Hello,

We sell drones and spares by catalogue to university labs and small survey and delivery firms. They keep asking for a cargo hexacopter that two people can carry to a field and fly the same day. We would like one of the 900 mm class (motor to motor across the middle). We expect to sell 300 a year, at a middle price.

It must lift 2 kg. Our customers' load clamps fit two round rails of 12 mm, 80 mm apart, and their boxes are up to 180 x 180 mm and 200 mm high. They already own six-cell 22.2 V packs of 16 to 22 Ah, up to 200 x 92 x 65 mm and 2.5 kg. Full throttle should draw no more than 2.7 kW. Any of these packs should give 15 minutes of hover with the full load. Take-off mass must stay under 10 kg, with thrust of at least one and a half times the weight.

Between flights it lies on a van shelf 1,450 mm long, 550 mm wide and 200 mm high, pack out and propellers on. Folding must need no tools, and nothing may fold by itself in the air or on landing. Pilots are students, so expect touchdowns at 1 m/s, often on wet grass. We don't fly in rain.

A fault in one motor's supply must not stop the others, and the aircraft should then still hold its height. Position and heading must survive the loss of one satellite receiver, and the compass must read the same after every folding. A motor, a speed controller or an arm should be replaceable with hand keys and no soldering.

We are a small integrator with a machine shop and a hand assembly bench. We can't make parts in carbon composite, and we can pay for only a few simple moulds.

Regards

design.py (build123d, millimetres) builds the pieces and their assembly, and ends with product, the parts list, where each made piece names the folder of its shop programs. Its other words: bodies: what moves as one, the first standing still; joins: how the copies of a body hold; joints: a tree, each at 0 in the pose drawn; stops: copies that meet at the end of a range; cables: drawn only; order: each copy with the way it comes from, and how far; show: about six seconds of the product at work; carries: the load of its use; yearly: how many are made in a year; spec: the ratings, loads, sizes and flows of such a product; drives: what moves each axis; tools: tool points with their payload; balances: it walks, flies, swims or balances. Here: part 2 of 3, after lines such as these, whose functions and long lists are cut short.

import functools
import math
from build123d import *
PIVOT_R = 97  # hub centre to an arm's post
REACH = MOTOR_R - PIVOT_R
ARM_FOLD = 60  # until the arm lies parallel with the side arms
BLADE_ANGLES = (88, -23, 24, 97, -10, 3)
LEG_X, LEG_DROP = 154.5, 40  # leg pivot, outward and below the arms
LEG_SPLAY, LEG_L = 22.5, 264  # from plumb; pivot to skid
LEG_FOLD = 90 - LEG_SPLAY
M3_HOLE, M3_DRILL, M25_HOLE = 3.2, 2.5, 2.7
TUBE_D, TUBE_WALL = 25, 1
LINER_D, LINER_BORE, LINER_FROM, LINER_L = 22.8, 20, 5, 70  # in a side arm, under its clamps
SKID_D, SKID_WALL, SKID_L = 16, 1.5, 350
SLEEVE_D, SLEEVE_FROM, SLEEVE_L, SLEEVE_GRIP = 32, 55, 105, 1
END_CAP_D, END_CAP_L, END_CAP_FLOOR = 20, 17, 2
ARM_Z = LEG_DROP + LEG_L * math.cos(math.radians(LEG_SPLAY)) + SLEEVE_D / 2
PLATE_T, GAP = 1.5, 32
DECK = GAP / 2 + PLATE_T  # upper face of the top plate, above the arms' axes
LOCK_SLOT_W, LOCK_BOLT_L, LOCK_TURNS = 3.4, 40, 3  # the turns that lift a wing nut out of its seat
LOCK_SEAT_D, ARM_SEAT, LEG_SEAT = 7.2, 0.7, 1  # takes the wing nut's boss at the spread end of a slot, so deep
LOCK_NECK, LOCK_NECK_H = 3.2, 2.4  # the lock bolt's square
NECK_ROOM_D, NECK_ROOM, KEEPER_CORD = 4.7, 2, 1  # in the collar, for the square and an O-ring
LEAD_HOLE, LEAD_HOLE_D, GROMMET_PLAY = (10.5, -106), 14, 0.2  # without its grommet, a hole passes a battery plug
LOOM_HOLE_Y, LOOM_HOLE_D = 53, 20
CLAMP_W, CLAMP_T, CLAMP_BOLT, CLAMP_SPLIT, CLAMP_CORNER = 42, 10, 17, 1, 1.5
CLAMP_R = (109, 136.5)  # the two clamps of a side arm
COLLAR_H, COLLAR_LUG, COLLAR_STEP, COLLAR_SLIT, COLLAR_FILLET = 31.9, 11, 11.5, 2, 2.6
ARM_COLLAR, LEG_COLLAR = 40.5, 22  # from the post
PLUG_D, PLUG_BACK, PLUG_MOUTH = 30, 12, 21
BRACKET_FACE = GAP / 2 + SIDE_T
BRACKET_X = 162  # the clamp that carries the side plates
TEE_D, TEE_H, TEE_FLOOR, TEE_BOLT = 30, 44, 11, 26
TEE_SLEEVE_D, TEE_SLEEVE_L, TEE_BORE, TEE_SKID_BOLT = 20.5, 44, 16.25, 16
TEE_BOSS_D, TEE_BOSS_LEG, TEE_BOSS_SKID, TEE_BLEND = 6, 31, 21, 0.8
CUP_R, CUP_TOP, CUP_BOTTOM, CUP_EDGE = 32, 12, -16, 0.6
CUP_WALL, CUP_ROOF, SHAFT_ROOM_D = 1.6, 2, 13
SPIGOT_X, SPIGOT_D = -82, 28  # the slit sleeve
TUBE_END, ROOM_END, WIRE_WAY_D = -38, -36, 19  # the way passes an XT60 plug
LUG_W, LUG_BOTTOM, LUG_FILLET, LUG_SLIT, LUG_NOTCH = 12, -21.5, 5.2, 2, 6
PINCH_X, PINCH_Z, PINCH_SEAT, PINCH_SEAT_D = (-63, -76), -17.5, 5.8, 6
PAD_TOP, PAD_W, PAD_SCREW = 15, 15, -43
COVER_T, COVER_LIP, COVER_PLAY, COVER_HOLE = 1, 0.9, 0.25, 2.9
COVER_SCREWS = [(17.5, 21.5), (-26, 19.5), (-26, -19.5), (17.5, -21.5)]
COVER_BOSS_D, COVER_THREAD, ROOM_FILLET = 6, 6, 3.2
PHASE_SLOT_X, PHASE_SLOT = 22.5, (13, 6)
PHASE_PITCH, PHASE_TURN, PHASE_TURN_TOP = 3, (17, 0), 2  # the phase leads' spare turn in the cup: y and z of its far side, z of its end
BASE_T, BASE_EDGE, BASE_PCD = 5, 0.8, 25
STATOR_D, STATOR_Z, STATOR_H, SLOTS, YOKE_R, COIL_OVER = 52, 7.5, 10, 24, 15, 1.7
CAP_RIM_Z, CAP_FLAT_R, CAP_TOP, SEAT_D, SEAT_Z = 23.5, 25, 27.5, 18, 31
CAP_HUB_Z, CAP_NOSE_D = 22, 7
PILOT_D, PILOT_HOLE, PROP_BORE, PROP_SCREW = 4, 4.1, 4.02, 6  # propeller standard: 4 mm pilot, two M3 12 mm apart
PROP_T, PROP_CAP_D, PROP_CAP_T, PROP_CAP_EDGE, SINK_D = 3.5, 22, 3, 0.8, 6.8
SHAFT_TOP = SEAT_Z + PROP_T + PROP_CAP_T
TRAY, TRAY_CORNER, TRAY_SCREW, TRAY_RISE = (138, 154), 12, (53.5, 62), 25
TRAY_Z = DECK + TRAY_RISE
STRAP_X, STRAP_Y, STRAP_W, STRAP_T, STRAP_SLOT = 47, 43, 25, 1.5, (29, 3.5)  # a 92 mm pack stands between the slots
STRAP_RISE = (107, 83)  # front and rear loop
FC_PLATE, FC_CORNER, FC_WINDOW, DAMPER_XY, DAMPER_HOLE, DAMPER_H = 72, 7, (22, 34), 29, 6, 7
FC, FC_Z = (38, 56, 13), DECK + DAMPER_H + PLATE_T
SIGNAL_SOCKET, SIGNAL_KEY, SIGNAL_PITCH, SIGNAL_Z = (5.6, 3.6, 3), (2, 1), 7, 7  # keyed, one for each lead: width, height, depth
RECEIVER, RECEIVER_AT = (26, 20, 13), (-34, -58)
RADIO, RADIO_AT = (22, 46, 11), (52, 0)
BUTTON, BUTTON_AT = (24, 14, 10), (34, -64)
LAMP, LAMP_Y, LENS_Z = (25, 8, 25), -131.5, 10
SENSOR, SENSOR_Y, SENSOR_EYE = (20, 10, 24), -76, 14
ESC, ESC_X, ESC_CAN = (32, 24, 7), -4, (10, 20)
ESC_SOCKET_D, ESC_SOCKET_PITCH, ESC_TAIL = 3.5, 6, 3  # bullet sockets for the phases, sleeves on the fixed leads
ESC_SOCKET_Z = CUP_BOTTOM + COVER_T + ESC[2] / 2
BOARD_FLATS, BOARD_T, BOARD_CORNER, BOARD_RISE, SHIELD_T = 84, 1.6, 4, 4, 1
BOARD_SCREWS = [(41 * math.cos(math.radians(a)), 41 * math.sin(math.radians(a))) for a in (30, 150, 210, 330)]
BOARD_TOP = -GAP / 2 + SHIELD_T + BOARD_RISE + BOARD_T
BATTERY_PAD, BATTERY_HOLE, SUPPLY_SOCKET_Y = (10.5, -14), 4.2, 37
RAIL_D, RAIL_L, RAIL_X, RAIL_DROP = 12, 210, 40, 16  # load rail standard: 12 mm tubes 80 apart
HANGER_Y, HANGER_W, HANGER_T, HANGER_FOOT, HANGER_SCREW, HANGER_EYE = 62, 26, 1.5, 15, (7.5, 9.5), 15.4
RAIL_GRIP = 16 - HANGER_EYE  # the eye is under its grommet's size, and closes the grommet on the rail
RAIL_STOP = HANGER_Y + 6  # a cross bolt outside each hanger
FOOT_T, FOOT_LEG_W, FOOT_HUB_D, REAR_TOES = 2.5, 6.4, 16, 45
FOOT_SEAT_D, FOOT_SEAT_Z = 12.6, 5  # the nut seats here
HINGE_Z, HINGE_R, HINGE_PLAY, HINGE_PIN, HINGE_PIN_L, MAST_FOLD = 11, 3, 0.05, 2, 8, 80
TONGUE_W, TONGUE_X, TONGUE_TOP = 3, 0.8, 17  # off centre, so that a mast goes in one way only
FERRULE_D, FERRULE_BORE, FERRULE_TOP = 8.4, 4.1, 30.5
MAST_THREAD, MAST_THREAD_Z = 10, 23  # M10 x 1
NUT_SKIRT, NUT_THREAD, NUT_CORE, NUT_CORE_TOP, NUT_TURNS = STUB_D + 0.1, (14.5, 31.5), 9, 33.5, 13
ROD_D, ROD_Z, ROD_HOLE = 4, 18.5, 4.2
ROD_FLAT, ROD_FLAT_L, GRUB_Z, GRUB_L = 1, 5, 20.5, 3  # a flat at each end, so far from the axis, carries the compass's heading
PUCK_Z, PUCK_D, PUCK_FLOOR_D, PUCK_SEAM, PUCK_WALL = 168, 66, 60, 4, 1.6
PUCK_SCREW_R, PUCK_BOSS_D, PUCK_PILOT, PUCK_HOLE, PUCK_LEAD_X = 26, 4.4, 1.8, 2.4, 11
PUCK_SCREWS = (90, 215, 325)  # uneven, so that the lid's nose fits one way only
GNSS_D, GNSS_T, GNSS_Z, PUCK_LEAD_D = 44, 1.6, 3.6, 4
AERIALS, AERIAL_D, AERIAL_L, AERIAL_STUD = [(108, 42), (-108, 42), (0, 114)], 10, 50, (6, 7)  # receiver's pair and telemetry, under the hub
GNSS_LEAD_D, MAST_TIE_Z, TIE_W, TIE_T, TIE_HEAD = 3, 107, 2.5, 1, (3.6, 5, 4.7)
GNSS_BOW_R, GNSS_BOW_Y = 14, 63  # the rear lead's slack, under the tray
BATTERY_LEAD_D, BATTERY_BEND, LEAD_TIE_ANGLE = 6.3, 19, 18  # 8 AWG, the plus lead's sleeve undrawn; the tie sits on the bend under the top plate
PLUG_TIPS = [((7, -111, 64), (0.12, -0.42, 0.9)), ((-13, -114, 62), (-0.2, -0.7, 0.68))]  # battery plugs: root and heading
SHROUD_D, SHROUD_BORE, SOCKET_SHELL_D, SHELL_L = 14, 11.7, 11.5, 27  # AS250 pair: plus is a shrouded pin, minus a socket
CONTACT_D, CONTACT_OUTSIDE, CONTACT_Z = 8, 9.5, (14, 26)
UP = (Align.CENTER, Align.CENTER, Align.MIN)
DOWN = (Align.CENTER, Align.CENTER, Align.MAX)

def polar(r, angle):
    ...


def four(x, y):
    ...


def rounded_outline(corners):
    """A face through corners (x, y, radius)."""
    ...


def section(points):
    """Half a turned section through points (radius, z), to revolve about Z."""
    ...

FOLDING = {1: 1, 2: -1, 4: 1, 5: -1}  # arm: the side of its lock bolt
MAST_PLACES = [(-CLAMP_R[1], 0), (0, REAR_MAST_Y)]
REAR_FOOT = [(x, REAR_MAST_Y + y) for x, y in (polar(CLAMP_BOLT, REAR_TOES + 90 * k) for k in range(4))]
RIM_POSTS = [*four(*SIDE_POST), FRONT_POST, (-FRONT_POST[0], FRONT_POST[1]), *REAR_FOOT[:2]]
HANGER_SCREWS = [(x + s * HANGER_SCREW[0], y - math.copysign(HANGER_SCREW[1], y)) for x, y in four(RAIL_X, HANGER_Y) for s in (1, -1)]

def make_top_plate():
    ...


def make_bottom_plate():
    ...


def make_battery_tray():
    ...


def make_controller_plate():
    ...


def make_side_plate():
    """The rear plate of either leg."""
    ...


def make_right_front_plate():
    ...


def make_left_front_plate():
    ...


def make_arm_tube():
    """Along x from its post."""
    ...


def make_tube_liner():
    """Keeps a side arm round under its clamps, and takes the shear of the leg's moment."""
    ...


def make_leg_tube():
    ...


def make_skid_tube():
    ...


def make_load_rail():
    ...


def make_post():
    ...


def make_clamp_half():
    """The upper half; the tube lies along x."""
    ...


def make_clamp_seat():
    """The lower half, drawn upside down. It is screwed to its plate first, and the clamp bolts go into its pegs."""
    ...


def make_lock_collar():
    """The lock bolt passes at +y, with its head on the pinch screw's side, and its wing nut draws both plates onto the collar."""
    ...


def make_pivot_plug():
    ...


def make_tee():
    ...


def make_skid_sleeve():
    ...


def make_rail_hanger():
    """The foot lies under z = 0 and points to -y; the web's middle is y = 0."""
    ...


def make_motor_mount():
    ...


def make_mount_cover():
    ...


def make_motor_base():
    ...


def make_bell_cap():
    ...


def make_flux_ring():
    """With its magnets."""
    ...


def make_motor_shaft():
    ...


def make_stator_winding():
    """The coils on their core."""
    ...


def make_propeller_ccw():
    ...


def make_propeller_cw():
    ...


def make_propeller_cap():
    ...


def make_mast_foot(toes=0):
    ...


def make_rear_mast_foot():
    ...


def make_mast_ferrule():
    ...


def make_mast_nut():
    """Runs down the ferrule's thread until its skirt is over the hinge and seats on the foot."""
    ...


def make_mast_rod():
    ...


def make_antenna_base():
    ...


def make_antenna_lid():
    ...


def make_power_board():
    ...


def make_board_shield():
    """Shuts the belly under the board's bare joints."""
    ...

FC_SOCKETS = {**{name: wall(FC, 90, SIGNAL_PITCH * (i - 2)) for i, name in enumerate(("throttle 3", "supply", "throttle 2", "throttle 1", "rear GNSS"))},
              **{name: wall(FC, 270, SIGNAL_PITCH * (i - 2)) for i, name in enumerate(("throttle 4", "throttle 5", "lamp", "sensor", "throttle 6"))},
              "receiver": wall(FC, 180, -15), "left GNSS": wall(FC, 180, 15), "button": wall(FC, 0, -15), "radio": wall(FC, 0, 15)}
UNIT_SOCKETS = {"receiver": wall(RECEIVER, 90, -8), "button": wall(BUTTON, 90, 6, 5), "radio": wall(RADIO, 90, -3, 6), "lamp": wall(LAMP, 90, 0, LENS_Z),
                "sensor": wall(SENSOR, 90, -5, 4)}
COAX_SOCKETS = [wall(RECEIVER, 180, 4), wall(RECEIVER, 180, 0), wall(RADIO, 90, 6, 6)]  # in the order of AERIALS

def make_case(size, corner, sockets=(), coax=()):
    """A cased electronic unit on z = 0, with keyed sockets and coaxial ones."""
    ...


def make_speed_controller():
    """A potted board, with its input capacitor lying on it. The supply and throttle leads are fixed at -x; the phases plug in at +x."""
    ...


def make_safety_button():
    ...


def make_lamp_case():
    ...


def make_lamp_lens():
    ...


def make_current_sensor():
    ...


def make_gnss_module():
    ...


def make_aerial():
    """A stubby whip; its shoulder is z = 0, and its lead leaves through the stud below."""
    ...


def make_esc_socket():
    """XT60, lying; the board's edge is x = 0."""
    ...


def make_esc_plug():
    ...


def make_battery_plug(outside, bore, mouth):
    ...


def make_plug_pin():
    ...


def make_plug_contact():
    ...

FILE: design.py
def make_strap(rise):
    """A closed loop through two slots of the tray, whose underside is z = 0."""
    def loop(grow):
        half = [(STRAP_X + grow, -STRAP_T / 2 - grow, 0.8 + grow), (STRAP_X + grow, 5, 20), (STRAP_X + 7 + grow, 0.5 * rise, 40 + grow), (27 + grow, rise + grow, 26 + grow)]
        return rounded_outline(half + [(-x, z, r) for x, z, r in reversed(half)])
    with BuildPart() as strap:
        with BuildSketch(Plane.XZ):
            add(loop(STRAP_T / 2))
            add(loop(-STRAP_T / 2), mode=Mode.SUBTRACT)
        extrude(amount=STRAP_W / 2, both=True)
        with BuildSketch(Plane.YZ.offset(STRAP_X + 3.5) * Pos(0, 30)):  # buckle
            RectangleRounded(STRAP_W + 6, 16, 3)
            Rectangle(STRAP_W - 2, 6, mode=Mode.SUBTRACT)
        extrude(amount=3.5, both=True)
    return strap.part


def make_cable_tie(*bundle):
    """Drawn shut round circles (x, diameter), with its tail cut off."""
    def hull(grow):
        with BuildSketch() as outline:
            for x, d in bundle:
                with Locations((x, 0)):
                    Circle(d / 2 + grow)
            if len(bundle) > 1:
                (x0, d0), (x1, d1) = bundle
                angle = math.degrees(math.acos((d0 - d1) / 2 / (x1 - x0)))
                (a, b), (c, e) = polar(d0 / 2 + grow, angle), polar(d1 / 2 + grow, angle)
                Polygon((x0 + a, -b), (x1 + c, -e), (x1 + c, e), (x0 + a, b), align=None)
        return outline.sketch
    with BuildPart() as tie:
        extrude(hull(TIE_T), TIE_W / 2, both=True)
        with Locations((bundle[-1][0] + bundle[-1][1] / 2, 0)):
            Box(*TIE_HEAD, align=(Align.MIN, Align.CENTER, Align.CENTER))
        extrude(hull(0), TIE_W, both=True, mode=Mode.SUBTRACT)
    return tie.part


def make_grommet(hole, bore, flange, panel):
    """The panel lies from z = 0 up."""
    with BuildPart() as grommet:
        with Locations((0, 0, -1), (0, 0, panel + 1)):
            Cylinder(flange / 2, 2)
        fillet(grommet.edges().filter_by(GeomType.CIRCLE), 0.8)
        Cylinder(hole / 2, panel, align=UP)
        Hole(bore / 2)
        fillet(grommet.edges().filter_by(GeomType.CIRCLE).filter_by(lambda e: abs(e.radius - bore / 2) < 0.01), 0.4)
    return grommet.part


def make_damper():
    """Stands on z = 0, with a neck for the plate below and the plate above."""
    r, t, h = DAMPER_HOLE / 2, PLATE_T, DAMPER_H
    lower = [(1.5, -t - 1.5), (r + 0.5, -t - 1.5), (r + 1.3, -t), (r, -t), (r, 0), (r + 1.5, 0), (r + 3, h / 2 - 1)]
    with BuildPart() as damper:
        revolve(section(lower + [(x, h - z) for x, z in reversed(lower)]), Axis.Z)
    return damper.part


def make_end_cap():
    with BuildPart() as cap:
        Cylinder(END_CAP_D / 2, END_CAP_L, align=DOWN)
        fillet(cap.edges().sort_by(Axis.Z)[-1], 2.5)
        with Locations((0, 0, -END_CAP_FLOOR)):
            Cylinder((SKID_D - SLEEVE_GRIP) / 2, END_CAP_L, align=DOWN, mode=Mode.SUBTRACT)
    return cap.part


def make_sleeve(outside, bore, length):
    with BuildPart() as sleeve:
        Cylinder(outside / 2, length, align=UP)
        Hole(bore / 2)
    return sleeve.part


@functools.cache
def make_screw(kind, d, length):
    """The head bears on z = 0 and the shank points down."""
    r = d / 2
    head, key = {"cap": ([(r, 0), (2.75, 0), (2.75, 2.7), (2.5, 3), (0, 3)], 2.5),
                 "button": ([(r, 0), (0.95 * d, 0), (0.95 * d, 0.1 * d), (0.8 * d, 0.3 * d), (0.45 * d, 0.55 * d), (0, 0.55 * d)], 2 if d == 3 else 1.5),
                 "sunk": ([(r, -1.86), (3.36, 0), (0, 0)], 2),
                 "pan": ([(r, 0), (2.1, 0), (2.1, 1), (1.4, 1.8), (0, 1.8)], 1.3)}[kind]
    with BuildPart() as screw:
        revolve(section([(0, -length), (0.77 * r, -length), (r, 0.12 * d - length), *head]), Axis.Z)
        with BuildSketch(Plane.XY.offset(head[-1][1])):
            RegularPolygon(key / 2, 6, major_radius=False)
        extrude(amount=-0.4 * d, mode=Mode.SUBTRACT)
    return screw.part


def make_lock_nut():
    with BuildPart() as nut:
        with BuildSketch():
            RegularPolygon(2.75, 6, major_radius=False)
        extrude(amount=2.4)
        with Locations((0, 0, 2.4)):
            Cone(2.6, 2.2, 1.6, align=UP)
        Hole(1.5)
    return nut.part


def make_thin_nut():
    with BuildPart() as nut:
        with BuildSketch():
            RegularPolygon(5, 6, major_radius=False)
        extrude(amount=3)
        Hole(AERIAL_STUD[0] / 2)
    return nut.part


def make_lock_bolt():
    """The head bears on z = 0; the square neck rides in a slot and keeps the bolt from turning."""
    with BuildPart() as bolt:
        revolve(section([(0, -LOCK_BOLT_L), (1.15, -LOCK_BOLT_L), (1.5, 0.35 - LOCK_BOLT_L), (1.5, 0), (4, 0), (4, 0.4), (3, 1.3), (1.5, 1.8), (0, 1.9)]), Axis.Z)
        Box(LOCK_NECK, LOCK_NECK, LOCK_NECK_H, align=DOWN)
    return bolt.part


def make_bolt_keeper():
    """Squeezed on the lock bolt: it keeps the bolt up as the wing nut is run out of its seat, and in the collar when the nut is off."""
    with BuildPart() as ring:
        Torus(1.5 + KEEPER_CORD / 2, KEEPER_CORD / 2)
    return ring.part


def make_grub_screw():
    with BuildPart() as screw:
        Cylinder(1.25, GRUB_L, align=DOWN)
        chamfer(screw.edges().sort_by(Axis.Z)[0], 0.3)
        with BuildSketch():
            RegularPolygon(0.65, 6, major_radius=False)
        extrude(amount=-1.2, mode=Mode.SUBTRACT)
    return screw.part


def make_spring_pin():
    with BuildPart() as pin:
        Cylinder(HINGE_PIN / 2, HINGE_PIN_L)
        chamfer(pin.edges().filter_by(GeomType.CIRCLE), 0.2)
        Hole(HINGE_PIN / 2 - 0.4)
        Box(HINGE_PIN, 0.3, HINGE_PIN_L, align=(Align.MIN, Align.CENTER, Align.CENTER), mode=Mode.SUBTRACT)
    return pin.part


def make_wing_nut():
    with BuildPart() as nut:
        Cone(3.5, 2.75, 3.5, align=UP)
        with BuildSketch(Plane.XZ):
            add(rounded_outline([(2, 0.5, 0), (8.3, 4, 2), (7.5, 8.3, 2), (4, 8, 1.5), (2, 3, 0)]))
            mirror(about=Plane.YZ)
        extrude(amount=0.8, both=True)
        Hole(1.5)
    return nut.part


# ---- Places
FLIP = Rot(180, 0, 0)
HUB = Pos(0, 0, ARM_Z)
ARMS = [HUB * Rot(0, 0, 60 * k) * Pos(PIVOT_R, 0, 0) for k in range(6)]
MOUNTS = [arm * Pos(REACH, 0, 0) for arm in ARMS]
MOTORS = [mount * Pos(0, 0, CUP_TOP) for mount in MOUNTS]
ROTORS = [motor * Rot(0, 0, BLADE_ANGLES[k] - 60 * k) for k, motor in enumerate(MOTORS)]
LEGS = [HUB * Pos(s * LEG_X, 0, -LEG_DROP) * Rot(90, 0, 0) * Rot(0, 0, s * LEG_SPLAY - 90) for s in (1, -1)]
TEES = [leg * Pos(LEG_L, 0, 0) for leg in LEGS]
ROOTS = ARMS + LEGS
FOLDS = [*FOLDING.items(), (6, 1), (7, -1)]  # root, side of its lock bolt
COLLAR_REACH = [ARM_COLLAR] * 4 + [LEG_COLLAR] * 2
COLLARS = [ROOTS[k] * Pos(x, 0, 0) * Rot(0, 0, 90 + 90 * side) * FLIP for (k, side), x in zip(FOLDS, COLLAR_REACH)]
LOCKS = [ROOTS[k] * Pos(x, side * CLAMP_BOLT, 0) * Rot(0, 0, math.degrees(math.atan2(side * CLAMP_BOLT, x))) for (k, side), x in zip(FOLDS, COLLAR_REACH)]
LOCK_FACES = [(DECK, ARM_SEAT)] * 4 + [(BRACKET_FACE, LEG_SEAT)] * 2
WING_ANGLES = (0, 70, -20, 50, 20, 50)
POSTS = ROOTS + [HUB * Pos(x, y, 0) for x, y in RIM_POSTS]
POST_FACES = [BRACKET_FACE if k in (6, 7) else DECK for k in range(len(POSTS))]
SIDES = [HUB, HUB * Rot(0, 0, 180)]
BRACKETS = [HUB * Pos(s * BRACKET_X, 0, 0) * Rot(90, 0, 0) for s in (1, -1)]
CLAMPS = [side * Pos(r, 0, 0) for side in SIDES for r in CLAMP_R] + BRACKETS
CLAMP_SCREWS = [clamp * Pos(0, s * CLAMP_BOLT, 0) for clamp in CLAMPS for s in (1, -1)]
SEAT_FACES = [DECK] * 8 + [BRACKET_FACE] * 4
BOLT_FACES = [DECK] * 6 + [DECK + FOOT_T] * 2 + [BRACKET_FACE] * 4  # the left mast's foot stands on the fourth clamp
MASTS = [HUB * Pos(x, y, DECK) for x, y in MAST_PLACES]
PUCKS = [mast * Pos(0, 0, PUCK_Z) for mast in MASTS]
HANGERS = [HUB * Pos(x, y, -DECK) * Rot(0, 0, 0 if y > 0 else 180) for x, y in four(RAIL_X, HANGER_Y)]
RAILS = [HUB * Pos(s * RAIL_X, 0, -DECK - RAIL_DROP) * Rot(90, 0, 0) for s in (1, -1)]
RAIL_BOLTS = [rail * Pos(0, 0, z) * Rot(0, s * 90, 0) for rail, s in zip(RAILS, (-1, 1)) for z in (RAIL_STOP, -RAIL_STOP)]
SOCKETS = [HUB * Rot(0, 0, 60 * k) * Pos(BOARD_FLATS / 2, 0, BOARD_TOP) for k in range(6)]
CONTROLLER = HUB * Pos(0, 0, FC_Z)
UNITS = {"receiver": HUB * Pos(*RECEIVER_AT, DECK), "radio": HUB * Pos(*RADIO_AT, DECK), "button": HUB * Pos(*BUTTON_AT, DECK),
         "lamp": HUB * Pos(0, LAMP_Y, -GAP / 2), "sensor": HUB * Pos(LEAD_HOLE[0], SENSOR_Y, -GAP / 2)}
WHIPS = [HUB * Pos(x, y, -DECK) * FLIP for x, y in AERIALS]
BATTERY_PLUGS = [HUB * Plane(root, z_dir=heading).location for root, heading in PLUG_TIPS]
LEAD_TIES = [HUB * Pos(s * LEAD_HOLE[0], LEAD_HOLE[1] + BATTERY_BEND, GAP / 2 + 1) * Rot(LEAD_TIE_ANGLE, 0, 0) * Pos(0, -BATTERY_BEND, 0) * Rot(0, 0, 90 - 90 * s)
             for s in (1, -1)]
SKID_BOLTS = [tee * Pos(0, 0, z) * Rot(-90, 0, 0) for tee in TEES for z in (TEE_SKID_BOLT, -TEE_SKID_BOLT)]
LEG_BOLTS = [tee * Pos(-TEE_BOLT, 0, 0) for tee in TEES]


def above(place, z):
    return place * Pos(0, 0, z)


def below(place, z):
    return place * FLIP * Pos(0, 0, z)


if __name__ == "__main__":
    post, clamp_half, clamp_seat, collar, plug = make_post(), make_clamp_half(), make_clamp_seat(), make_lock_collar(), make_pivot_plug()
    arm_tube, mount, cover, esc = make_arm_tube(), make_motor_mount(), make_mount_cover(), make_speed_controller()
    base, winding, bell_cap, flux_ring, shaft = make_motor_base(), make_stator_winding(), make_bell_cap(), make_flux_ring(), make_motor_shaft()
    propeller_cw, propeller_ccw, propeller_cap = make_propeller_cw(), make_propeller_ccw(), make_propeller_cap()
    side_plate, leg_tube, tee, skid_tube = make_side_plate(), make_leg_tube(), make_tee(), make_skid_tube()
    sleeve, end_cap, hanger, rail = make_skid_sleeve(), make_end_cap(), make_rail_hanger(), make_load_rail()
    ferrule, mast_nut, rod, grub, hinge_pin = make_mast_ferrule(), make_mast_nut(), make_mast_rod(), make_grub_screw(), make_spring_pin()
    antenna_base, antenna_lid, aerial = make_antenna_base(), make_antenna_lid(), make_aerial()
    gnss, damper, esc_socket, esc_plug = make_gnss_module(), make_damper(), make_esc_socket(), make_esc_plug()
    rail_grommet, lead_grommet = make_grommet(HANGER_EYE, RAIL_D - RAIL_GRIP, 21, HANGER_T), make_grommet(LEAD_HOLE_D, 8, 18, PLATE_T)
    loom_grommet = make_grommet(LOOM_HOLE_D, 15, 25, PLATE_T)
    tray_spacer, board_spacer = make_sleeve(6, 3, TRAY_RISE), make_sleeve(6, M3_HOLE, BOARD_RISE)
    nut, thin_nut, wing_nut, lock_bolt, liner = make_lock_nut(), make_thin_nut(), make_wing_nut(), make_lock_bolt(), make_tube_liner()
    keeper = make_bolt_keeper()
    lead_tie, mast_tie = make_cable_tie((0, BATTERY_LEAD_D)), make_cable_tie((0, ROD_D), ((ROD_D + GNSS_LEAD_D) / 2, GNSS_LEAD_D))
    assembly = Compound(children=[
        above(HUB, -DECK) * make_bottom_plate(),  # Bottom plate-1
        above(HUB, GAP / 2) * make_top_plate(),  # Top plate-1
        *[p * post for p in POSTS],  # Post
        *[below(p, z) * make_screw("button", 3, 8) for p, z in zip(POSTS, POST_FACES)],  # Post screw
        *[above(p, z) * make_screw("button", 3, 8) for p, z in zip(POSTS[:-2], POST_FACES)],  # Post screw
        *[p * FLIP * clamp_seat for p in CLAMPS],  # Clamp seat
        *[below(p, z) * make_screw("button", 3, 6) for p, z in zip(CLAMP_SCREWS, SEAT_FACES)],  # Seat screw
        *[p * clamp_half for p in CLAMPS],  # Clamp half
        *[above(p, z) * make_screw("cap", 3, 25) for p, z in zip(CLAMP_SCREWS, BOLT_FACES)],  # Clamp bolt
        *[ROOTS[k] * plug for k, _ in FOLDS],  # Pivot plug
        *[p * collar for p in COLLARS],  # Lock collar
        *[p * Pos(0, -CLAMP_BOLT, COLLAR_LUG) * make_screw("cap", 3, 20) for p in COLLARS],  # Collar screw
        *[below(p, z) * lock_bolt for p, (z, _) in zip(LOCKS, LOCK_FACES)],  # Lock bolt
        *[below(p, (COLLAR_H + KEEPER_CORD) / 2 - NECK_ROOM) * keeper for p in LOCKS],  # Bolt keeper
        *[above(p, z - seat) * Rot(0, 0, a) * wing_nut for p, (z, seat), a in zip(LOCKS, LOCK_FACES, WING_ANGLES)],  # Wing nut
        *[p * arm_tube for p in ARMS],  # Arm tube
        *[p * Pos(LINER_FROM, 0, 0) * Rot(0, 90, 0) * liner for p in ARMS[::3]],  # Tube liner
        *[p * mount for p in MOUNTS[:4]],  # Black motor mount
        *[p * mount for p in MOUNTS[4:]],  # Red motor mount
        *[p * Pos(x, -PINCH_SEAT, PINCH_Z) * Rot(90, 0, 0) * make_screw("cap", 3, 12) for p in MOUNTS for x in PINCH_X],  # Pinch screw
        *[p * Pos(PAD_SCREW, 0, PAD_TOP) * make_screw("button", 2.5, 5) for p in MOUNTS],  # Locating screw
        *[above(p, CUP_BOTTOM) * cover for p in MOUNTS],  # Mount cover
        *[below(p * Pos(x, y), -CUP_BOTTOM) * make_screw("button", 2.5, 5) for p in MOUNTS for x, y in COVER_SCREWS],  # Cover screw
        *[p * Pos(ESC_X, 0, CUP_BOTTOM + COVER_T) * esc for p in MOUNTS],  # Speed controller
        *[p * base for p in MOTORS],  # Motor base
        *[below(p * Pos(*polar(BASE_PCD / 2, 45 + 90 * i)), CUP_ROOF) * make_screw("cap", 3, 6) for p in MOTORS for i in range(4)],  # Motor screw
        *[p * winding for p in MOTORS],  # Stator winding
        *[p * bell_cap for p in ROTORS],  # Bell cap
        *[p * flux_ring for p in ROTORS],  # Flux ring
        *[p * shaft for p in ROTORS],  # Motor shaft
        *[above(p, SEAT_Z + PROP_T / 2) * propeller_cw for p in ROTORS[::2]],  # Propeller CW
        *[above(p, SEAT_Z + PROP_T / 2) * propeller_ccw for p in ROTORS[1::2]],  # Propeller CCW
        *[above(p, SEAT_Z + PROP_T) * propeller_cap for p in ROTORS],  # Propeller cap
        *[p * Pos(s * PROP_SCREW, 0, SHAFT_TOP - 0.04) * make_screw("sunk", 3, 12) for p in ROTORS for s in (1, -1)],  # Propeller screw
        *[p * Rot(90, 0, 0) * Pos(0, 0, z) * side_plate for p, z in zip(SIDES, (-BRACKET_FACE, GAP / 2))],  # Side plate
        above(HUB * Rot(90, 0, 0), GAP / 2) * make_right_front_plate(),  # Right front plate-1
        above(HUB * Rot(90, 0, 0), GAP / 2) * make_left_front_plate(),  # Left front plate-1
        *[p * leg_tube for p in LEGS],  # Leg tube
        *[p * tee for p in TEES],  # Tee
        *[p * skid_tube for p in TEES],  # Skid tube
        *[on(p, SLEEVE_FROM) * sleeve for p in TEES for on in (above, below)],  # Skid sleeve
        *[on(p, SKID_L / 2 + END_CAP_FLOOR) * end_cap for p in TEES for on in (above, below)],  # Skid cap
        *[above(p, TEE_BOSS_LEG / 2) * make_screw("cap", 3, 40) for p in LEG_BOLTS],  # Leg bolt
        *[above(p, TEE_BOSS_SKID / 2) * make_screw("cap", 3, 30) for p in SKID_BOLTS],  # Skid bolt
        *[below(p, TEE_BOSS_LEG / 2) * nut for p in LEG_BOLTS],  # Tee nut
        *[below(p, TEE_BOSS_SKID / 2) * nut for p in SKID_BOLTS],  # Tee nut
        *[p * hanger for p in HANGERS],  # Rail hanger
        *[HUB * Pos(x, y, -GAP / 2) * make_screw("button", 3, 10) for x, y in HANGER_SCREWS],  # Hanger screw
        *[below(HUB * Pos(x, y), DECK + HANGER_T) * nut for x, y in HANGER_SCREWS],  # Hanger nut
        *[p * Pos(0, HANGER_T / 2, -RAIL_DROP) * Rot(90, 0, 0) * rail_grommet for p in HANGERS],  # Rail grommet
        *[p * rail for p in RAILS],  # Load rail
        *[above(p, RAIL_D / 2) * make_screw("cap", 3, 20) for p in RAIL_BOLTS],  # Rail stop
        *[below(p, RAIL_D / 2) * nut for p in RAIL_BOLTS],  # Rail nut
        above(HUB, -GAP / 2) * make_board_shield(),  # Board shield-1
        above(HUB, BOARD_TOP - BOARD_T) * make_power_board(),  # Power board-1
        *[HUB * Pos(x, y, SHIELD_T - GAP / 2) * board_spacer for x, y in BOARD_SCREWS],  # Board spacer
        *[HUB * Pos(x, y, BOARD_TOP) * make_screw("button", 3, 16) for x, y in BOARD_SCREWS],  # Board screw
        *[below(HUB * Pos(x, y), DECK) * nut for x, y in BOARD_SCREWS],  # Board nut
        *[p * esc_socket for p in SOCKETS],  # ESC socket
        *[p * esc_plug for p in SOCKETS],  # ESC plug
        HUB * Pos(0, SUPPLY_SOCKET_Y, BOARD_TOP) * make_case((10, 5.8, 9), 0.8),  # Supply socket-1
        UNITS["sensor"] * make_current_sensor(),  # Current sensor-1
        UNITS["lamp"] * make_lamp_case(),  # Status lamp-1
        HUB * Pos(0, LAMP_Y - LAMP[1] / 2 + 2, LENS_Z - GAP / 2) * Rot(90, 0, 0) * make_lamp_lens(),  # Lamp lens-1
        *[HUB * Pos(s * LEAD_HOLE[0], LEAD_HOLE[1], GAP / 2) * lead_grommet for s in (1, -1)],  # Lead grommet
        *[HUB * Pos(0, s * LOOM_HOLE_Y, GAP / 2) * loom_grommet for s in (1, -1)],  # Loom grommet
        BATTERY_PLUGS[0] * make_battery_plug(SHROUD_D, SHROUD_BORE, SHROUD_BORE),  # Red battery plug-1
        BATTERY_PLUGS[0] * make_plug_pin(),  # Plug pin-1
        BATTERY_PLUGS[1] * make_battery_plug(SOCKET_SHELL_D, CONTACT_OUTSIDE, CONTACT_D + 0.4),  # Black battery plug-1
        BATTERY_PLUGS[1] * make_plug_contact(),  # Plug contact-1
        *[p * lead_tie for p in LEAD_TIES],  # Lead tie
        *[HUB * Pos(x, y, DECK) * damper for x, y in four(DAMPER_XY, DAMPER_XY)],  # Damper
        above(HUB, DECK + DAMPER_H) * make_controller_plate(),  # Controller plate-1
        CONTROLLER * make_case(FC, 2, FC_SOCKETS.values()),  # Flight controller-1
        UNITS["receiver"] * make_case(RECEIVER, 1.5, [UNIT_SOCKETS["receiver"]], COAX_SOCKETS[:2]),  # Receiver-1
        UNITS["radio"] * make_case(RADIO, 2, [UNIT_SOCKETS["radio"]], COAX_SOCKETS[2:]),  # Telemetry radio-1
        UNITS["button"] * make_safety_button(),  # Safety button-1
        *[p * aerial for p in WHIPS[:2]],  # Receiver aerial
        WHIPS[2] * aerial,  # Telemetry aerial-1
        *[below(p, PLATE_T) * thin_nut for p in WHIPS],  # Aerial nut
        *[HUB * Pos(x, y, DECK) * tray_spacer for x, y in four(*TRAY_SCREW)],  # Tray spacer
        *[HUB * Pos(x, y, GAP / 2) * FLIP * make_screw("button", 3, 8) for x, y in four(*TRAY_SCREW)],  # Tray screw
        *[HUB * Pos(x, y, TRAY_Z + PLATE_T) * make_screw("button", 3, 8) for x, y in four(*TRAY_SCREW)],  # Tray screw
        above(HUB, TRAY_Z) * make_battery_tray(),  # Battery tray-1
        HUB * Pos(0, -STRAP_Y, TRAY_Z) * make_strap(STRAP_RISE[0]),  # Front strap-1
        HUB * Pos(0, STRAP_Y, TRAY_Z) * make_strap(STRAP_RISE[1]),  # Rear strap-1
        MASTS[0] * make_mast_foot(),  # Mast foot-1
        MASTS[1] * make_rear_mast_foot(),  # Rear mast foot-1
        *[HUB * Pos(x, y, DECK + FOOT_T) * make_screw("button", 3, 10) for x, y in REAR_FOOT],  # Foot screw
        *[HUB * Pos(x, y, GAP / 2) * FLIP * nut for x, y in REAR_FOOT[2:]],  # Foot nut
        *[p * ferrule for p in MASTS],  # Mast ferrule
        *[p * Pos(TONGUE_X / 2, 0, HINGE_Z) * Rot(0, 90, 0) * hinge_pin for p in MASTS],  # Mast pin
        *[p * Pos(ROD_FLAT + GRUB_L, 0, GRUB_Z) * Rot(0, 90, 0) * grub for p in MASTS],  # Mast grub screw
        *[p * mast_nut for p in MASTS],  # Mast nut
        *[above(p, ROD_Z) * rod for p in MASTS],  # Mast rod
        *[above(p, MAST_TIE_Z) * mast_tie for p in MASTS],  # Mast tie
        *[p * antenna_base for p in PUCKS],  # Antenna base
        *[above(p, GNSS_Z) * gnss for p in PUCKS],  # GNSS module
        *[p * antenna_lid for p in PUCKS],  # Antenna lid
        *[p * Pos(*polar(PUCK_SCREW_R, a)) * FLIP * make_screw("pan", 2.2, 9.5) for p in PUCKS for a in PUCK_SCREWS],  # Antenna screw
    ])


# ---- The product
def at(place, x=0, y=0, z=0):
    return [round(v, 3) for v in (place * Pos(x, y, z)).position]


def way(place, x=0, y=0, z=0):
    return [round(v, 5) for v in ((place * Pos(x, y, z)).position - place.position).normalized()]


def nth(piece, k, each=1):
    """The copies of a piece that belong to unit k, counted from 0."""
    return [f"{piece}-{k * each + i + 1}" for i in range(each)]


def one(piece, k=0):
    return f"{piece}-{k + 1}"


def some(piece, numbers):
    return [one(piece, k) for k in numbers]


def put(copies, place=None, heading=(0, 0, 1), travel=40):
    step = {"put": [copies] if isinstance(copies, str) else copies}
    return step | {"from": way(place, *heading), "travel": travel} if place else step


def made(folder, material, finish, **more):
    return {"folder": folder, "material": material, "finish": finish, **more}


def bought(name, material, finish, grams, **more):
    return {"bought": name, "material": material, "finish": finish, "grams": grams, **more}


def thread(d, pitch, start, end, male=False):
    return {"male": male, "d": d, "pitch": pitch, "from": list(start), "to": list(end)}


def mount_name(k):
    return one("Black motor mount", k) if k < 4 else one("Red motor mount", k - 4)


def propeller_name(k):
    return one("Propeller CCW" if k % 2 else "Propeller CW", k // 2)


def tube_name(k):
    return one("Arm tube", k) if k < 6 else one("Leg tube", k - 6)


DOWNWARD, FORWARD, BACK = (0, 0, -1), (1, 0, 0), (-1, 0, 0)
ALUMINIUM, SHEET, LAMINATE, NYLON = "aluminium 6061-T6", "aluminium 7075-T6", "phenolic laminate", "PA6-GF30"
FRAME, BLACK, RED, GOLD = "#2c2e32 anodised", "black anodised", "red anodised", "gold anodised"
ROOT_BODIES = ["frame", "rear right arm", "rear left arm", "frame", "front left arm", "front right arm", "right leg", "left leg"]
ROTOR_NAMES = [f"rotor {k + 1}" for k in range(6)]
FOLD_NAMES = [ROOT_BODIES[k] for k, _ in FOLDS]
MAST_NAMES, FOOT_NAMES = ["left mast", "rear mast"], ["Mast foot-1", "Rear mast foot-1"]
FRONT_PLATES = ["Right front plate-1", "Left front plate-1"]
MOTOR = "brushless outrunner motor 5210, 340 KV, shaft 4, balanced, 22.2 V 30 A"
PLUS_PLUG, MINUS_PLUG = [f"AS250 anti-spark battery plug 8 mm, {half}, 250 A" for half in ("male", "female")]
MOUNT_THREADS = [thread(2.5, 0.45, (PAD_SCREW, 0, PAD_TOP), (PAD_SCREW, 0, TUBE_D / 2)),
                 *[thread(3, 0.5, (x, LUG_SLIT / 2, PINCH_Z), (x, LUG_W / 2, PINCH_Z)) for x in PINCH_X],
                 *[thread(2.5, 0.45, (x, y, CUP_BOTTOM + COVER_T), (x, y, CUP_BOTTOM + COVER_T + COVER_THREAD)) for x, y in COVER_SCREWS]]

# Screws in metal threads get threadlocker; nuts have nylon inserts, which their bolts pass by 2 mm or more
pieces = {
    "Bottom plate": made("bottom_plate", SHEET, FRAME),
    "Top plate": made("top_plate", SHEET, FRAME),
    "Battery tray": made("battery_tray", SHEET, FRAME),
    "Side plate": made("side_plate", SHEET, FRAME),
    "Right front plate": made("right_front_plate", SHEET, FRAME),
    "Left front plate": made("left_front_plate", SHEET, FRAME),
    "Controller plate": made("controller_plate", LAMINATE, "black plastic"),
    "Board shield": made("board_shield", LAMINATE, "black plastic"),
    "Arm tube": made("arm_tube", ALUMINIUM, FRAME),
    "Leg tube": made("leg_tube", ALUMINIUM, FRAME),
    "Skid tube": made("skid_tube", ALUMINIUM, FRAME),
    "Load rail": made("load_rail", ALUMINIUM, FRAME),
    "Tube liner": made("tube_liner", ALUMINIUM, BLACK),
    "Post": made("post", ALUMINIUM, RED),
    "Clamp half": made("clamp_half", ALUMINIUM, BLACK),
    "Clamp seat": made("clamp_seat", ALUMINIUM, BLACK),
    "Lock collar": made("lock_collar", ALUMINIUM, BLACK),
    "Pivot plug": made("pivot_plug", NYLON, "black plastic"),
    "Tee": made("tee", NYLON, "black plastic"),
    "Skid sleeve": made("skid_sleeve", "foam", "#33363a foam"),
    "Rail hanger": made("rail_hanger", "aluminium 5052-H32", BLACK),
    "Black motor mount": made("motor_mount", ALUMINIUM, BLACK, threads=MOUNT_THREADS),
    "Red motor mount": made("motor_mount", ALUMINIUM, RED, threads=MOUNT_THREADS),
    "Mount cover": made("mount_cover", "aluminium 5052-H32", BLACK),
    "Propeller cap": made("propeller_cap", ALUMINIUM, BLACK),
    "Mast foot": made("mast_foot", ALUMINIUM, BLACK),
    "Rear mast foot": made("rear_mast_foot", ALUMINIUM, BLACK),

    "Mast ferrule": made("mast_ferrule", ALUMINIUM, BLACK, threads=[thread(MAST_THREAD, 1, (0, 0, MAST_THREAD_Z), (0, 0, FERRULE_TOP), True)]),
    "Mast nut": made("mast_nut", ALUMINIUM, BLACK, threads=[thread(MAST_THREAD, 1, *[(0, 0, z) for z in NUT_THREAD])]),
    "Mast rod": made("mast_rod", "aluminium 7075-T6", "aluminium"),  # bears 14 N at the antenna; a harder knock bends it
    "Antenna base": made("antenna_base", "ASA", "white plastic"),
    "Antenna lid": made("antenna_lid", "ASA", "white plastic"),
    "Power board": made("power_board", "FR4", "green"),
    "Motor base": bought(MOTOR, "aluminium", GOLD, 25, threads=[thread(3, 0.5, *[(*polar(BASE_PCD / 2, 45 + 90 * i), z) for z in (0, BASE_T)]) for i in range(4)]),
    "Stator winding": bought(MOTOR, "copper on silicon steel", "copper", 75),
    "Bell cap": bought(MOTOR, "aluminium", GOLD, 22, threads=[thread(3, 0.5, (x, 0, SEAT_Z), (x, 0, CAP_HUB_Z)) for x in (PROP_SCREW, -PROP_SCREW)]),
    "Flux ring": bought(MOTOR, "steel", "black paint", 51),
    "Motor shaft": bought(MOTOR, "stainless steel", "stainless steel", 5),
    **{f"Propeller {hand}": bought(f"carbon propeller 16 x 5.5 inch {hand}, balanced, bore 4, two M3 12 apart", "carbon fibre", "#454b54 plastic", 28) for hand in ("CW", "CCW")},
    "Speed controller": bought("potted brushless speed controller 40 A, 6S 25.2 V, with leads, current and temperature limits", "FR4", "black plastic", 16),
    "ESC socket": bought("XT60PW-F board socket, 30 A", "PA6", "yellow plastic", 3.5),
    "ESC plug": bought("XT60 cable plug, 30 A", "PA6", "yellow plastic", 3.5),
    "Supply socket": bought("JST XH 3-pin socket with its plug, 3 A", "PA6", "white plastic", 0.6),
    "Current sensor": bought("Hall current sensor 200 A, 5 V", "PBT", "blue plastic", 14),
    "Flight controller": bought("flight controller with gyros, accelerometers and barometer, 5 V 2.5 W", "aluminium", "dark grey paint", 45),
    "Receiver": bought("2.4 GHz radio receiver, 5 V 0.3 W", "ABS", "#7a1c22 plastic", 9),
    "Telemetry radio": bought("telemetry radio, 5 V 0.5 W", "ABS", "black plastic", 16),
    **{name: bought(f"stubby {band} aerial, M6 stud, with coaxial lead", "TPE", "black rubber", 5, threads=[thread(AERIAL_STUD[0], 1, (0, 0, 0), (0, 0, -AERIAL_STUD[1]), True)])
       for name, band in (("Receiver aerial", "2.4 GHz"), ("Telemetry aerial", "915 MHz"))},
    "Safety button": bought("safety button with buzzer, 5 V 0.1 W", "ABS", "black plastic", 5),
    "Status lamp": bought("status LED module, 5 V 0.5 W", "ABS", "black plastic", 8),
    "Lamp lens": bought("status LED module, 5 V 0.5 W", "PC", "white plastic", 0.2),
    "GNSS module": bought("GNSS receiver and compass module, 5 V 0.3 W", "FR4", "green", 18),
    "Red battery plug": bought(PLUS_PLUG, "PA6", "#d8303c plastic", 4),
    "Plug pin": bought(PLUS_PLUG, "brass", "gold", 5),
    "Black battery plug": bought(MINUS_PLUG, "PA6", "black plastic", 3),
    "Plug contact": bought(MINUS_PLUG, "brass", "gold", 2.6),
    "Front strap": bought("hook-and-loop battery strap 25 x 400 with buckle", "fabric", "black fabric", 11, flexible=True),
    "Rear strap": bought("hook-and-loop battery strap 25 x 400 with buckle", "fabric", "black fabric", 11, flexible=True),
    "Damper": bought("silicone damping ball for 6 mm holes", "silicone", "black rubber", 0.9),
    "Skid cap": bought("rubber cap over tube dia. 16", "rubber", "black rubber", 2.7),
    "Rail grommet": bought("rubber rail grommet, groove 16, bore 12, 1.5 mm panel", "rubber", "black rubber", 1.4, flexible=True),  # drawn as its eye squeezes it
    "Lead grommet": bought("rubber grommet for a 14 mm hole, 14 x 8, 1.5 mm panel", "rubber", "black rubber", 1.1, flexible=True),
    "Loom grommet": bought("rubber grommet for a 20 mm hole, 20 x 15, 1.5 mm panel", "rubber", "black rubber", 1.9, flexible=True),
    "Tray spacer": bought("aluminium round spacer M3 x 25, threaded, outside 6", "aluminium", BLACK, 1.5, threads=[thread(3, 0.5, (0, 0, 0), (0, 0, TRAY_RISE))]),
    "Board spacer": bought("round spacer M3 x 4, bore 3.2, outside 6, nylon", "pa6", "natural white nylon", 0.1),
    "Wing nut": bought("wing nut M3, German form, span 16, steel", "mild steel", "zinc steel", 1.3, threads=[thread(3, 0.5, (0, 0, 0), (0, 0, 3.5))]),
    "Lock bolt": bought("cup square bolt M3 x 40, class 8.8", "steel", "zinc steel", 2.7, threads=[thread(3, 0.5, (0, 0, 18 - LOCK_BOLT_L), (0, 0, -LOCK_BOLT_L), True)]),
    "Bolt keeper": {"bought": "ORING 3x1"},
    "Mast pin": bought("slotted spring pin ISO 8752 2 x 8, heavy duty", "spring steel", "blackened spring steel", 0.12, flexible=True),
    **{name: bought("cable tie 2.5 x 100, nylon, 80 N", "pa66", "natural white nylon", 0.3, flexible=True) for name in ("Lead tie", "Mast tie")},
    **{name: {"bought": "ISO10511 M3"} for name in ("Tee nut", "Hanger nut", "Rail nut", "Board nut", "Foot nut")},
    "Aerial nut": {"bought": "ISO4035 M6"},
    **{name: {"bought": size, "finish": "stainless steel"} for name, size in (
        ("Post screw", "ISO7380 M3x8"), ("Seat screw", "ISO7380 M3x6"), ("Hanger screw", "ISO7380 M3x10"), ("Tray screw", "ISO7380 M3x8"), ("Board screw", "ISO7380 M3x16"),
        ("Cover screw", "ISO7380 M2.5x5"), ("Collar screw", "ISO4762 M3x20"), ("Pinch screw", "ISO4762 M3x12"), ("Rail stop", "ISO4762 M3x20"),
        ("Motor screw", "ISO4762 M3x6"), ("Leg bolt", "ISO4762 M3x40"), ("Skid bolt", "ISO4762 M3x30"), ("Antenna screw", "TAPPING 2.2x9.5"))},
    **{name: {"bought": size, "finish": "blackened steel"} for name, size in (
        ("Clamp bolt", "ISO4762 M3x25"), ("Locating screw", "ISO7380 M2.5x5"), ("Foot screw", "ISO7380 M3x10"), ("Mast grub screw", "ISO4026 M2.5x3"),
        ("Propeller screw", "ISO10642 M3x12"))},
}

bodies = {"frame": ["Bottom plate-1"]}
joints, stops, joins, drives = [], [], [], []
for f, (k, side) in enumerate(FOLDS):
    name = FOLD_NAMES[f]
    bodies[name] = [tube_name(k), one("Pivot plug", f), one("Lock collar", f), one("Collar screw", f), one("Lock bolt", f), one("Bolt keeper", f)]
    if k < 6:  # the propellers are turned in line with their arms before an arm is folded
        neighbour = 0 if k in (1, 5) else 3
        bodies[name] += [mount_name(k), *nth("Pinch screw", k, 2), *nth("Cover screw", k, 4), *nth("Motor screw", k, 4),
                         *[one(p, k) for p in ("Locating screw", "Mount cover", "Speed controller", "Motor base", "Stator winding")]]
        after = {ROTOR_NAMES[i]: (60 * i - BLADE_ANGLES[i] + 90) % 180 - 90 for i in (k, neighbour)}
        fold, plate = {"range": [0, ARM_FOLD], "axis": way(ROOTS[k], z=-side)}, "Top plate-1"
    else:
        j = k - 6
        bodies[name] += [one("Tee", j), one("Skid tube", j), *nth("Skid sleeve", j, 2), *nth("Skid cap", j, 2), one("Leg bolt", j), *nth("Skid bolt", j, 2),
                         *some("Tee nut", (j, 2 + 2 * j, 3 + 2 * j))]
        after = {}
        fold, plate = {"range": [0, LEG_FOLD], "axis": way(ROOTS[k], z=side), "lifted": True}, FRONT_PLATES[j]
    bodies[f"{name} nut"] = [one("Wing nut", f)]
    # The wing nut's boss stands in a seat, so a spread tube can't move until its nut is three turns up. Friction alone holds 14 N m on a leg and
    # 22 on an arm; the seat adds 50 on either. A loaded leg puts 4.4 N m on it standing and 27 landing at 1 m/s, an arm 2.2.
    face, seat = LOCK_FACES[f]
    joints += [{"name": name, "type": "hinge", "on": "frame", "moves": name, "at": at(ROOTS[k]), **fold,
                "after": {f"{name} lock": 360 * LOCK_TURNS, **after}, "holds_by": [one("Wing nut", f), plate]},
               {"name": f"{name} lock", "type": "screw", "on": name, "moves": f"{name} nut", "at": at(LOCKS[f], z=face), "axis": way(LOCKS[f], z=1),
                "pitch": 0.5, "range": [0, 720 * (LOCK_BOLT_L - 2 * face + seat)], "comes_out": True}]
    stops += [{"joint": name, "at": end, "between": [one("Lock bolt", f), plate]} for end in fold["range"]]
    joins += [[one("Lock collar", f), tube_name(k), "clamp"], [one("Pivot plug", f), tube_name(k), "glue"],
              [one("Bolt keeper", f), one("Lock collar", f), "press"], [one("Lock bolt", f), one("Bolt keeper", f), "press"]]
for k, name in enumerate(ROTOR_NAMES):
    bodies[name] = [propeller_name(k), *nth("Propeller screw", k, 2), *[one(p, k) for p in ("Bell cap", "Flux ring", "Motor shaft", "Propeller cap")]]
    joints.append({"name": name, "type": "hinge", "on": ROOT_BODIES[k], "moves": name, "at": at(MOTORS[k]), "axis": [0, 0, 1]})
    # 340 rpm/V is 0.028 N m per ampere: 18 A rated, 30 A peak; 6,300 rpm and 25 N of thrust with the propeller on
    drives.append({"joint": name, "by": [one("Motor base", k), one("Bell cap", k)], "rated": 0.5, "peak": 0.84, "speed": 37800, "brake": False})
    joins += [[mount_name(k), one("Arm tube", k), "clamp"],
              [one("Speed controller", k), one("Mount cover", k), "glue"],  # on thermal tape
              [one("ESC socket", k), "Power board-1", "solder"],
              [one("ESC plug", k), one("ESC socket", k), "press"]]  # plugged in and held by its spring contacts
joins += [[one(half, c), one("Arm tube", k), "clamp"] for c, k in enumerate((0, 0, 3, 3, 0, 3)) for half in ("Clamp seat", "Clamp half")]
for j, (name, foot) in enumerate(zip(MAST_NAMES, FOOT_NAMES)):
    bodies[name] = [*nth("Antenna screw", j, 3),
                    *[one(p, j) for p in ("Mast ferrule", "Mast grub screw", "Mast rod", "Mast tie", "Antenna base", "GNSS module", "Antenna lid")]]
    bodies[f"{name} nut"] = [one("Mast nut", j)]
    joints += [{"name": name, "type": "hinge", "on": "frame", "moves": name, "at": at(MASTS[j], TONGUE_X, z=HINGE_Z), "axis": list(BACK), "range": [0, MAST_FOLD],
                "after": {f"{name} lock": 360 * NUT_TURNS}, "holds_by": [one("Mast nut", j), foot]},
               {"name": f"{name} lock", "type": "screw", "on": name, "moves": f"{name} nut", "at": at(MASTS[j], z=MAST_THREAD_Z), "axis": [0, 0, 1],
                "pitch": 1, "range": [0, 360 * math.ceil(FERRULE_TOP - FOOT_SEAT_Z)], "comes_out": True}]
    stops += [{"joint": name, "at": end, "between": [one("Mast ferrule", j), foot]} for end in (0, MAST_FOLD)]
    joins += [[one("Mast pin", j), foot, "press"], [one("Mast ferrule", j), one("Mast rod", j), "glue"], [one("Antenna base", j), one("Mast rod", j), "glue"],
              [one("GNSS module", j), one("Antenna base", j), "glue"], [one("Mast tie", j), one("Mast rod", j), "tie"]]
for j in range(2):
    joins += [[copy, one("Skid tube", j), "press"] for copy in nth("Skid sleeve", j, 2) + nth("Skid cap", j, 2)]
    joins += [[one("Tube liner", j), one("Arm tube", 3 * j), "glue"]]
joins += [[one("Rail grommet", h), one("Load rail", r), "press"] for h, r in enumerate((0, 1, 1, 0))]
# Grommets and dampers are rubber, buttoned into their holes
joins += [[one("Rail grommet", h), one("Rail hanger", h), "snap"] for h in range(4)]
joins += [[copy, "Top plate-1", "snap"] for copy in nth("Lead grommet", 0, 2) + nth("Loom grommet", 0, 2) + nth("Damper", 0, 4)]
joins += [[copy, "Controller plate-1", "snap"] for copy in nth("Damper", 0, 4)]
# The avionics sit on adhesive foam pads
joins += [[copy, "Top plate-1", "glue"] for copy in ("Receiver-1", "Telemetry radio-1", "Safety button-1")]
joins += [["Flight controller-1", "Controller plate-1", "glue"], ["Current sensor-1", "Bottom plate-1", "glue"], ["Status lamp-1", "Bottom plate-1", "glue"]]
joins += [["Supply socket-1", "Power board-1", "solder"]]
joins += [[strap, "Battery tray-1", "tie"] for strap in ("Front strap-1", "Rear strap-1")]  # threaded through two slots and closed on itself


def arm_steps(k):
    """A motor, its mount and its tube, built on the bench. The speed controller's leads are drawn through with their plugs on."""
    arm, motor = ARMS[k], MOTORS[k]
    lid = [put(one("Mount cover", k)), put(one("Speed controller", k), motor, travel=10)]
    return [put(mount_name(k)), put([one(p, k) for p in ("Motor base", "Stator winding", "Bell cap", "Flux ring", "Motor shaft")], motor, travel=10),
            put(nth("Motor screw", k, 4), motor, DOWNWARD),
            put(one("Arm tube", k), arm, BACK, 50), put(one("Locating screw", k), motor, travel=10), put(nth("Pinch screw", k, 2), arm, (0, -1, 0), 20),
            {"group": f"cover {k + 1}", "steps": lid}, put(f"@cover {k + 1}", motor, DOWNWARD, 20), put(nth("Cover screw", k, 4), motor, DOWNWARD, 10), *root_steps(k)]


def root_steps(k):
    """A collar's screw is left slack, and is tightened through its key hole once the lock bolt is in."""
    root = ROOTS[k]
    if k in (0, 3):
        return [put(one("Tube liner", k // 3), root, BACK, 95)]
    f = [i for i, _ in FOLDS].index(k)
    return [put(one("Lock collar", f), root, BACK, 70), put(one("Collar screw", f), COLLARS[f], travel=30), put(one("Bolt keeper", f), COLLARS[f], travel=5),
            put(one("Pivot plug", f), root, BACK, 35)]


def leg_steps(j):
    leg = LEGS[j]
    return [put(one("Tee", j)), put(one("Skid tube", j), leg, travel=210), put(nth("Skid bolt", j, 2), leg, (0, 1, 0)),
            put(some("Tee nut", (2 + 2 * j, 3 + 2 * j)), leg, (0, -1, 0), 10),
            *[put(one(piece, 2 * j + i), leg, (0, 0, 1 - 2 * i), 130) for piece in ("Skid sleeve", "Skid cap") for i in range(2)],
            put(one("Leg tube", j), leg, BACK), put(one("Leg bolt", j), leg), put(one("Tee nut", j), leg, DOWNWARD, 10), *root_steps(6 + j)]


def lock_steps(f):
    return [put(one("Lock bolt", f), LOCKS[f], DOWNWARD, 45), put(one("Wing nut", f), LOCKS[f], travel=12)]


def bracket_steps(j):
    """The rear plate carries seat and post; the leg, the upper half and the front plate go on over them."""
    leg = LEGS[j]
    back = [put(one("Side plate", j)), put([one("Clamp seat", 4 + j), one("Post", 6 + j)], leg, travel=10),
            put([*nth("Seat screw", 4 + j, 2), one("Post screw", 6 + j)], leg, DOWNWARD, 12)]
    return [{"group": f"bracket {j + 1}", "steps": back}, put(f"@bracket {j + 1}", leg, DOWNWARD, 40), put(one("Clamp half", 4 + j), leg, travel=20),
            {"group": f"leg {j + 1}", "steps": leg_steps(j)}, put(f"@leg {j + 1}", leg), put(FRONT_PLATES[j], leg, travel=30),
            put([*nth("Clamp bolt", 4 + j, 2), one("Post screw", len(POSTS) + 6 + j)], leg, travel=30), *lock_steps(4 + j)]


def mast_steps(j):
    mast = MASTS[j]
    antenna = [put(one("Antenna base", j)), put(one("GNSS module", j), HUB, travel=10), put(one("Antenna lid", j), HUB, travel=15),
               put(nth("Antenna screw", j, 3), HUB, DOWNWARD, 10)]
    return [put(one("Mast ferrule", j), mast, travel=10), put(one("Mast pin", j), mast, FORWARD, 10), put(one("Mast rod", j), mast, travel=15),
            put(one("Mast grub screw", j), mast, FORWARD, 5), put(one("Mast nut", j), mast, travel=170),
            {"group": f"antenna {j + 1}", "steps": antenna}, put(f"@antenna {j + 1}", mast, travel=15)]


HUB_POSTS = [*range(6), *range(8, len(POSTS))]
board_steps = [put("Power board-1"), put(nth("ESC socket", 0, 6), HUB, travel=10), put("Supply socket-1", HUB, travel=10)]
deck_steps = [put("Top plate-1"), put(nth("Loom grommet", 0, 2), HUB, travel=10), put(nth("Damper", 0, 4), HUB, travel=10),
              put("Controller plate-1", HUB, travel=10), put("Flight controller-1", HUB, travel=10), put(["Receiver-1", "Telemetry radio-1", "Safety button-1"], HUB, travel=20),
              put(nth("Tray spacer", 0, 4), HUB, travel=20), put(nth("Tray screw", 0, 4), HUB, DOWNWARD, 12),
              put(FOOT_NAMES[1], HUB, travel=10), put(some("Foot screw", (2, 3)), HUB, travel=15), put(nth("Foot nut", 0, 2), HUB, DOWNWARD, 10)]
order = [
    put("Bottom plate-1"),
    put(nth("Rail hanger", 0, 4), HUB, DOWNWARD, 10), put(nth("Hanger screw", 0, 8), HUB, travel=12), put(nth("Hanger nut", 0, 8), HUB, DOWNWARD, 8),
    put([*nth("Receiver aerial", 0, 2), "Telemetry aerial-1"], HUB, DOWNWARD, 10), put(nth("Aerial nut", 0, 3), HUB, travel=10),
    put("Board shield-1", HUB, travel=10), put(nth("Board spacer", 0, 4), HUB, travel=10), {"group": "board", "steps": board_steps}, put("@board", HUB, travel=15),
    put(nth("Board screw", 0, 4), HUB, travel=20), put(nth("Board nut", 0, 4), HUB, DOWNWARD, 10),
    put("Current sensor-1", HUB, travel=20), put(["Status lamp-1", "Lamp lens-1"], HUB, travel=20),
    put(some("Post", HUB_POSTS), HUB), put(some("Post screw", HUB_POSTS), HUB, DOWNWARD, 12),  # each post is gripped while its screw is driven
    put(nth("Clamp seat", 0, 4), HUB), put(nth("Seat screw", 0, 8), HUB, DOWNWARD, 12),
    *[step for k in range(6) for step in ({"group": f"arm {k + 1}", "steps": arm_steps(k)}, put(f"@arm {k + 1}", HUB, travel=50), put(one("ESC plug", k), ARMS[k], FORWARD, 10))],
    put(nth("Clamp half", 0, 4), HUB),
    {"put": nth("Lead tie", 0, 2), "in_place": "tied"},
    # the battery leads come on the board with grommets and plugs, which are drawn up through the deck
    {"group": "deck", "steps": deck_steps}, put("@deck", HUB, travel=50), put(nth("Lead grommet", 0, 2), HUB, travel=10),
    put(some("Post screw", [len(POSTS) + k for k in HUB_POSTS[:-2]]), HUB, travel=12), put(some("Foot screw", (0, 1)), HUB, travel=15),
    put(FOOT_NAMES[0], HUB, travel=10), put(nth("Clamp bolt", 0, 8), HUB, travel=30),
    *[step for f in range(4) for step in lock_steps(f)],
    put(nth("Rail grommet", 0, 4), HUB, (0, 1, 0), 10), put(nth("Load rail", 0, 2), HUB, (0, 1, 0), 260),
    *[step for i, bolt in enumerate(RAIL_BOLTS) for step in (put(one("Rail stop", i), bolt, travel=22), put(one("Rail nut", i), bolt, DOWNWARD, 10))],
    *bracket_steps(0), *bracket_steps(1),
    put("Battery tray-1", HUB, travel=20), put(nth("Tray screw", 1, 4), HUB, travel=12),
    {"put": ["Front strap-1", "Rear strap-1"], "in_place": "threaded"},
    put(["Red battery plug-1", "Plug pin-1"], BATTERY_PLUGS[0], travel=20), put(["Black battery plug-1", "Plug contact-1"], BATTERY_PLUGS[1], travel=20),
    *mast_steps(0), *mast_steps(1),
    {"put": nth("Mast tie", 0, 2), "in_place": "tied"},
    put([propeller_name(k) for k in range(6)], HUB, travel=20), put(nth("Propeller cap", 0, 6), HUB, travel=10), put(nth("Propeller screw", 0, 12), HUB, travel=15),
]


def cable(d, finish, *points):
    """Points are (body, place, spot, heading)."""
    return {"d": d, "finish": finish, "through": [[body, at(place, *spot), way(place, *heading)] for body, place, spot, heading in points]}


def hub_points(*points):
    return [("frame", HUB, spot, heading) for spot, heading in points]


def along_arm(k, z, end_y):
    """Into the tube and past its post on the inside of the fold, where the way keeps its length; slack along the tube; into the speed controller."""
    body, arm, mount, y = ROOT_BODIES[k], ARMS[k], MOUNTS[k], -6 * FOLDING.get(k, -1)
    return [(body, arm, (-PLUG_BACK + 2, y, z), FORWARD), (body, arm, (8, y, z), FORWARD), (body, arm, (110, -y, z), FORWARD), (body, arm, (190, y, z), FORWARD),
            (body, mount, (SPIGOT_X, 0, z - 1), FORWARD), (body, mount, (TUBE_END - 8, 0, z - 1), FORWARD),
            (body, mount, (ESC_X - ESC[0] / 2 - ESC_TAIL, end_y, ESC_SOCKET_Z), (1, 0, -0.3))]


def plugged(place, sense, x=0):
    """A lead that leaves a socket (1) or ends in it (-1)."""
    return [("frame", place, (x, 0, z), (0, 0, sense)) for z in (-SIGNAL_SOCKET[2], 2)[::sense]]


def from_controller(name, x=0):
    return plugged(CONTROLLER * FC_SOCKETS[name], 1, -x)


def into(name, x=0):
    return plugged(UNITS[name] * UNIT_SOCKETS[name], -1, x)


def down_the_loom(name):
    """Out of a socket in the flight controller's end and down through the grommet."""
    x, y, _ = FC_SOCKETS[name].position
    side = math.copysign(1, y)
    return from_controller(name) + hub_points(((x * 0.65, side * (FC_PLATE / 2 + 5), FC_Z + SIGNAL_Z), (-x / 30, side, -0.1)),
                                              *[((x * 0.35, side * (LOOM_HOLE_Y - 2), z), DOWNWARD) for z in (DECK + 3, DECK - 1)])


def down_the_mast(j):
    """From the module to the tie on the rod."""
    return [(MAST_NAMES[j], MASTS[j], (x, 0, z), DOWNWARD) for x, z in ((PUCK_LEAD_X, PUCK_Z + GNSS_Z), (PUCK_LEAD_X, PUCK_Z - 3), ((ROD_D + GNSS_LEAD_D) / 2, MAST_TIE_Z))]


def slack_bow(name):
    """Four quarter circles in front of a socket of the flight controller, which pull straighter as the rear mast folds."""
    x, r = FC_SOCKETS[name].position.X, GNSS_BOW_R
    return hub_points(*[((x + out * r, GNSS_BOW_Y + along * r, FC_Z + SIGNAL_Z), heading)
                        for out, along, heading in ((0, 2, (0, -1, 0)), (1, 1, FORWARD), (2, 0, (0, -1, 0)), (1, -1, BACK), (0, -2, (0, -1, 0)))])


def half_turn(start, end, sense):
    """The crown and the end of a half circle that sets out along +x (1) or -x (-1)."""
    chord = end - start
    return [(start + chord / 2 + Vector(sense * chord.length / 2, 0, 0), chord), (end, (-sense, 0, 0))]


def phase_lead(k, s):
    """From the speed controller to the stator, with a spare turn, so that it is plugged and unplugged with the cover lowered."""
    x, y = ESC_X + ESC[0] / 2, s * PHASE_PITCH
    socket, far, top = Vector(x, s * ESC_SOCKET_PITCH, ESC_SOCKET_Z), Vector(x, PHASE_TURN[0], PHASE_TURN[1] - y), Vector(x, y, PHASE_TURN_TOP - y / 2)
    points = [(socket, FORWARD), *half_turn(socket, far, 1), *half_turn(far, top, -1),
              *[((PHASE_SLOT_X, y, z), (0, 0, 1)) for z in (CUP_TOP, CUP_TOP + STATOR_Z - COIL_OVER)]]
    return [(ROOT_BODIES[k], MOUNTS[k], spot, heading) for spot, heading in points]


def to_aerial(i, unit, x, *deck):
    """Across the deck, down the rear grommet behind the other leads, and into an aerial's stud."""
    whip_x, whip_y = AERIALS[i]
    toward = (whip_x, whip_y - LOOM_HOLE_Y - 12, 0)
    return cable(1.2, "black rubber", *plugged(UNITS[unit] * COAX_SOCKETS[i], 1), *hub_points(
        *deck, *[((x, LOOM_HOLE_Y + 4, z), DOWNWARD) for z in (DECK + 3, DECK - 2)], ((0.6 * whip_x, (whip_y + LOOM_HOLE_Y) / 2, 4), toward),
        ((whip_x, whip_y, AERIAL_STUD[1] - DECK), DOWNWARD)))
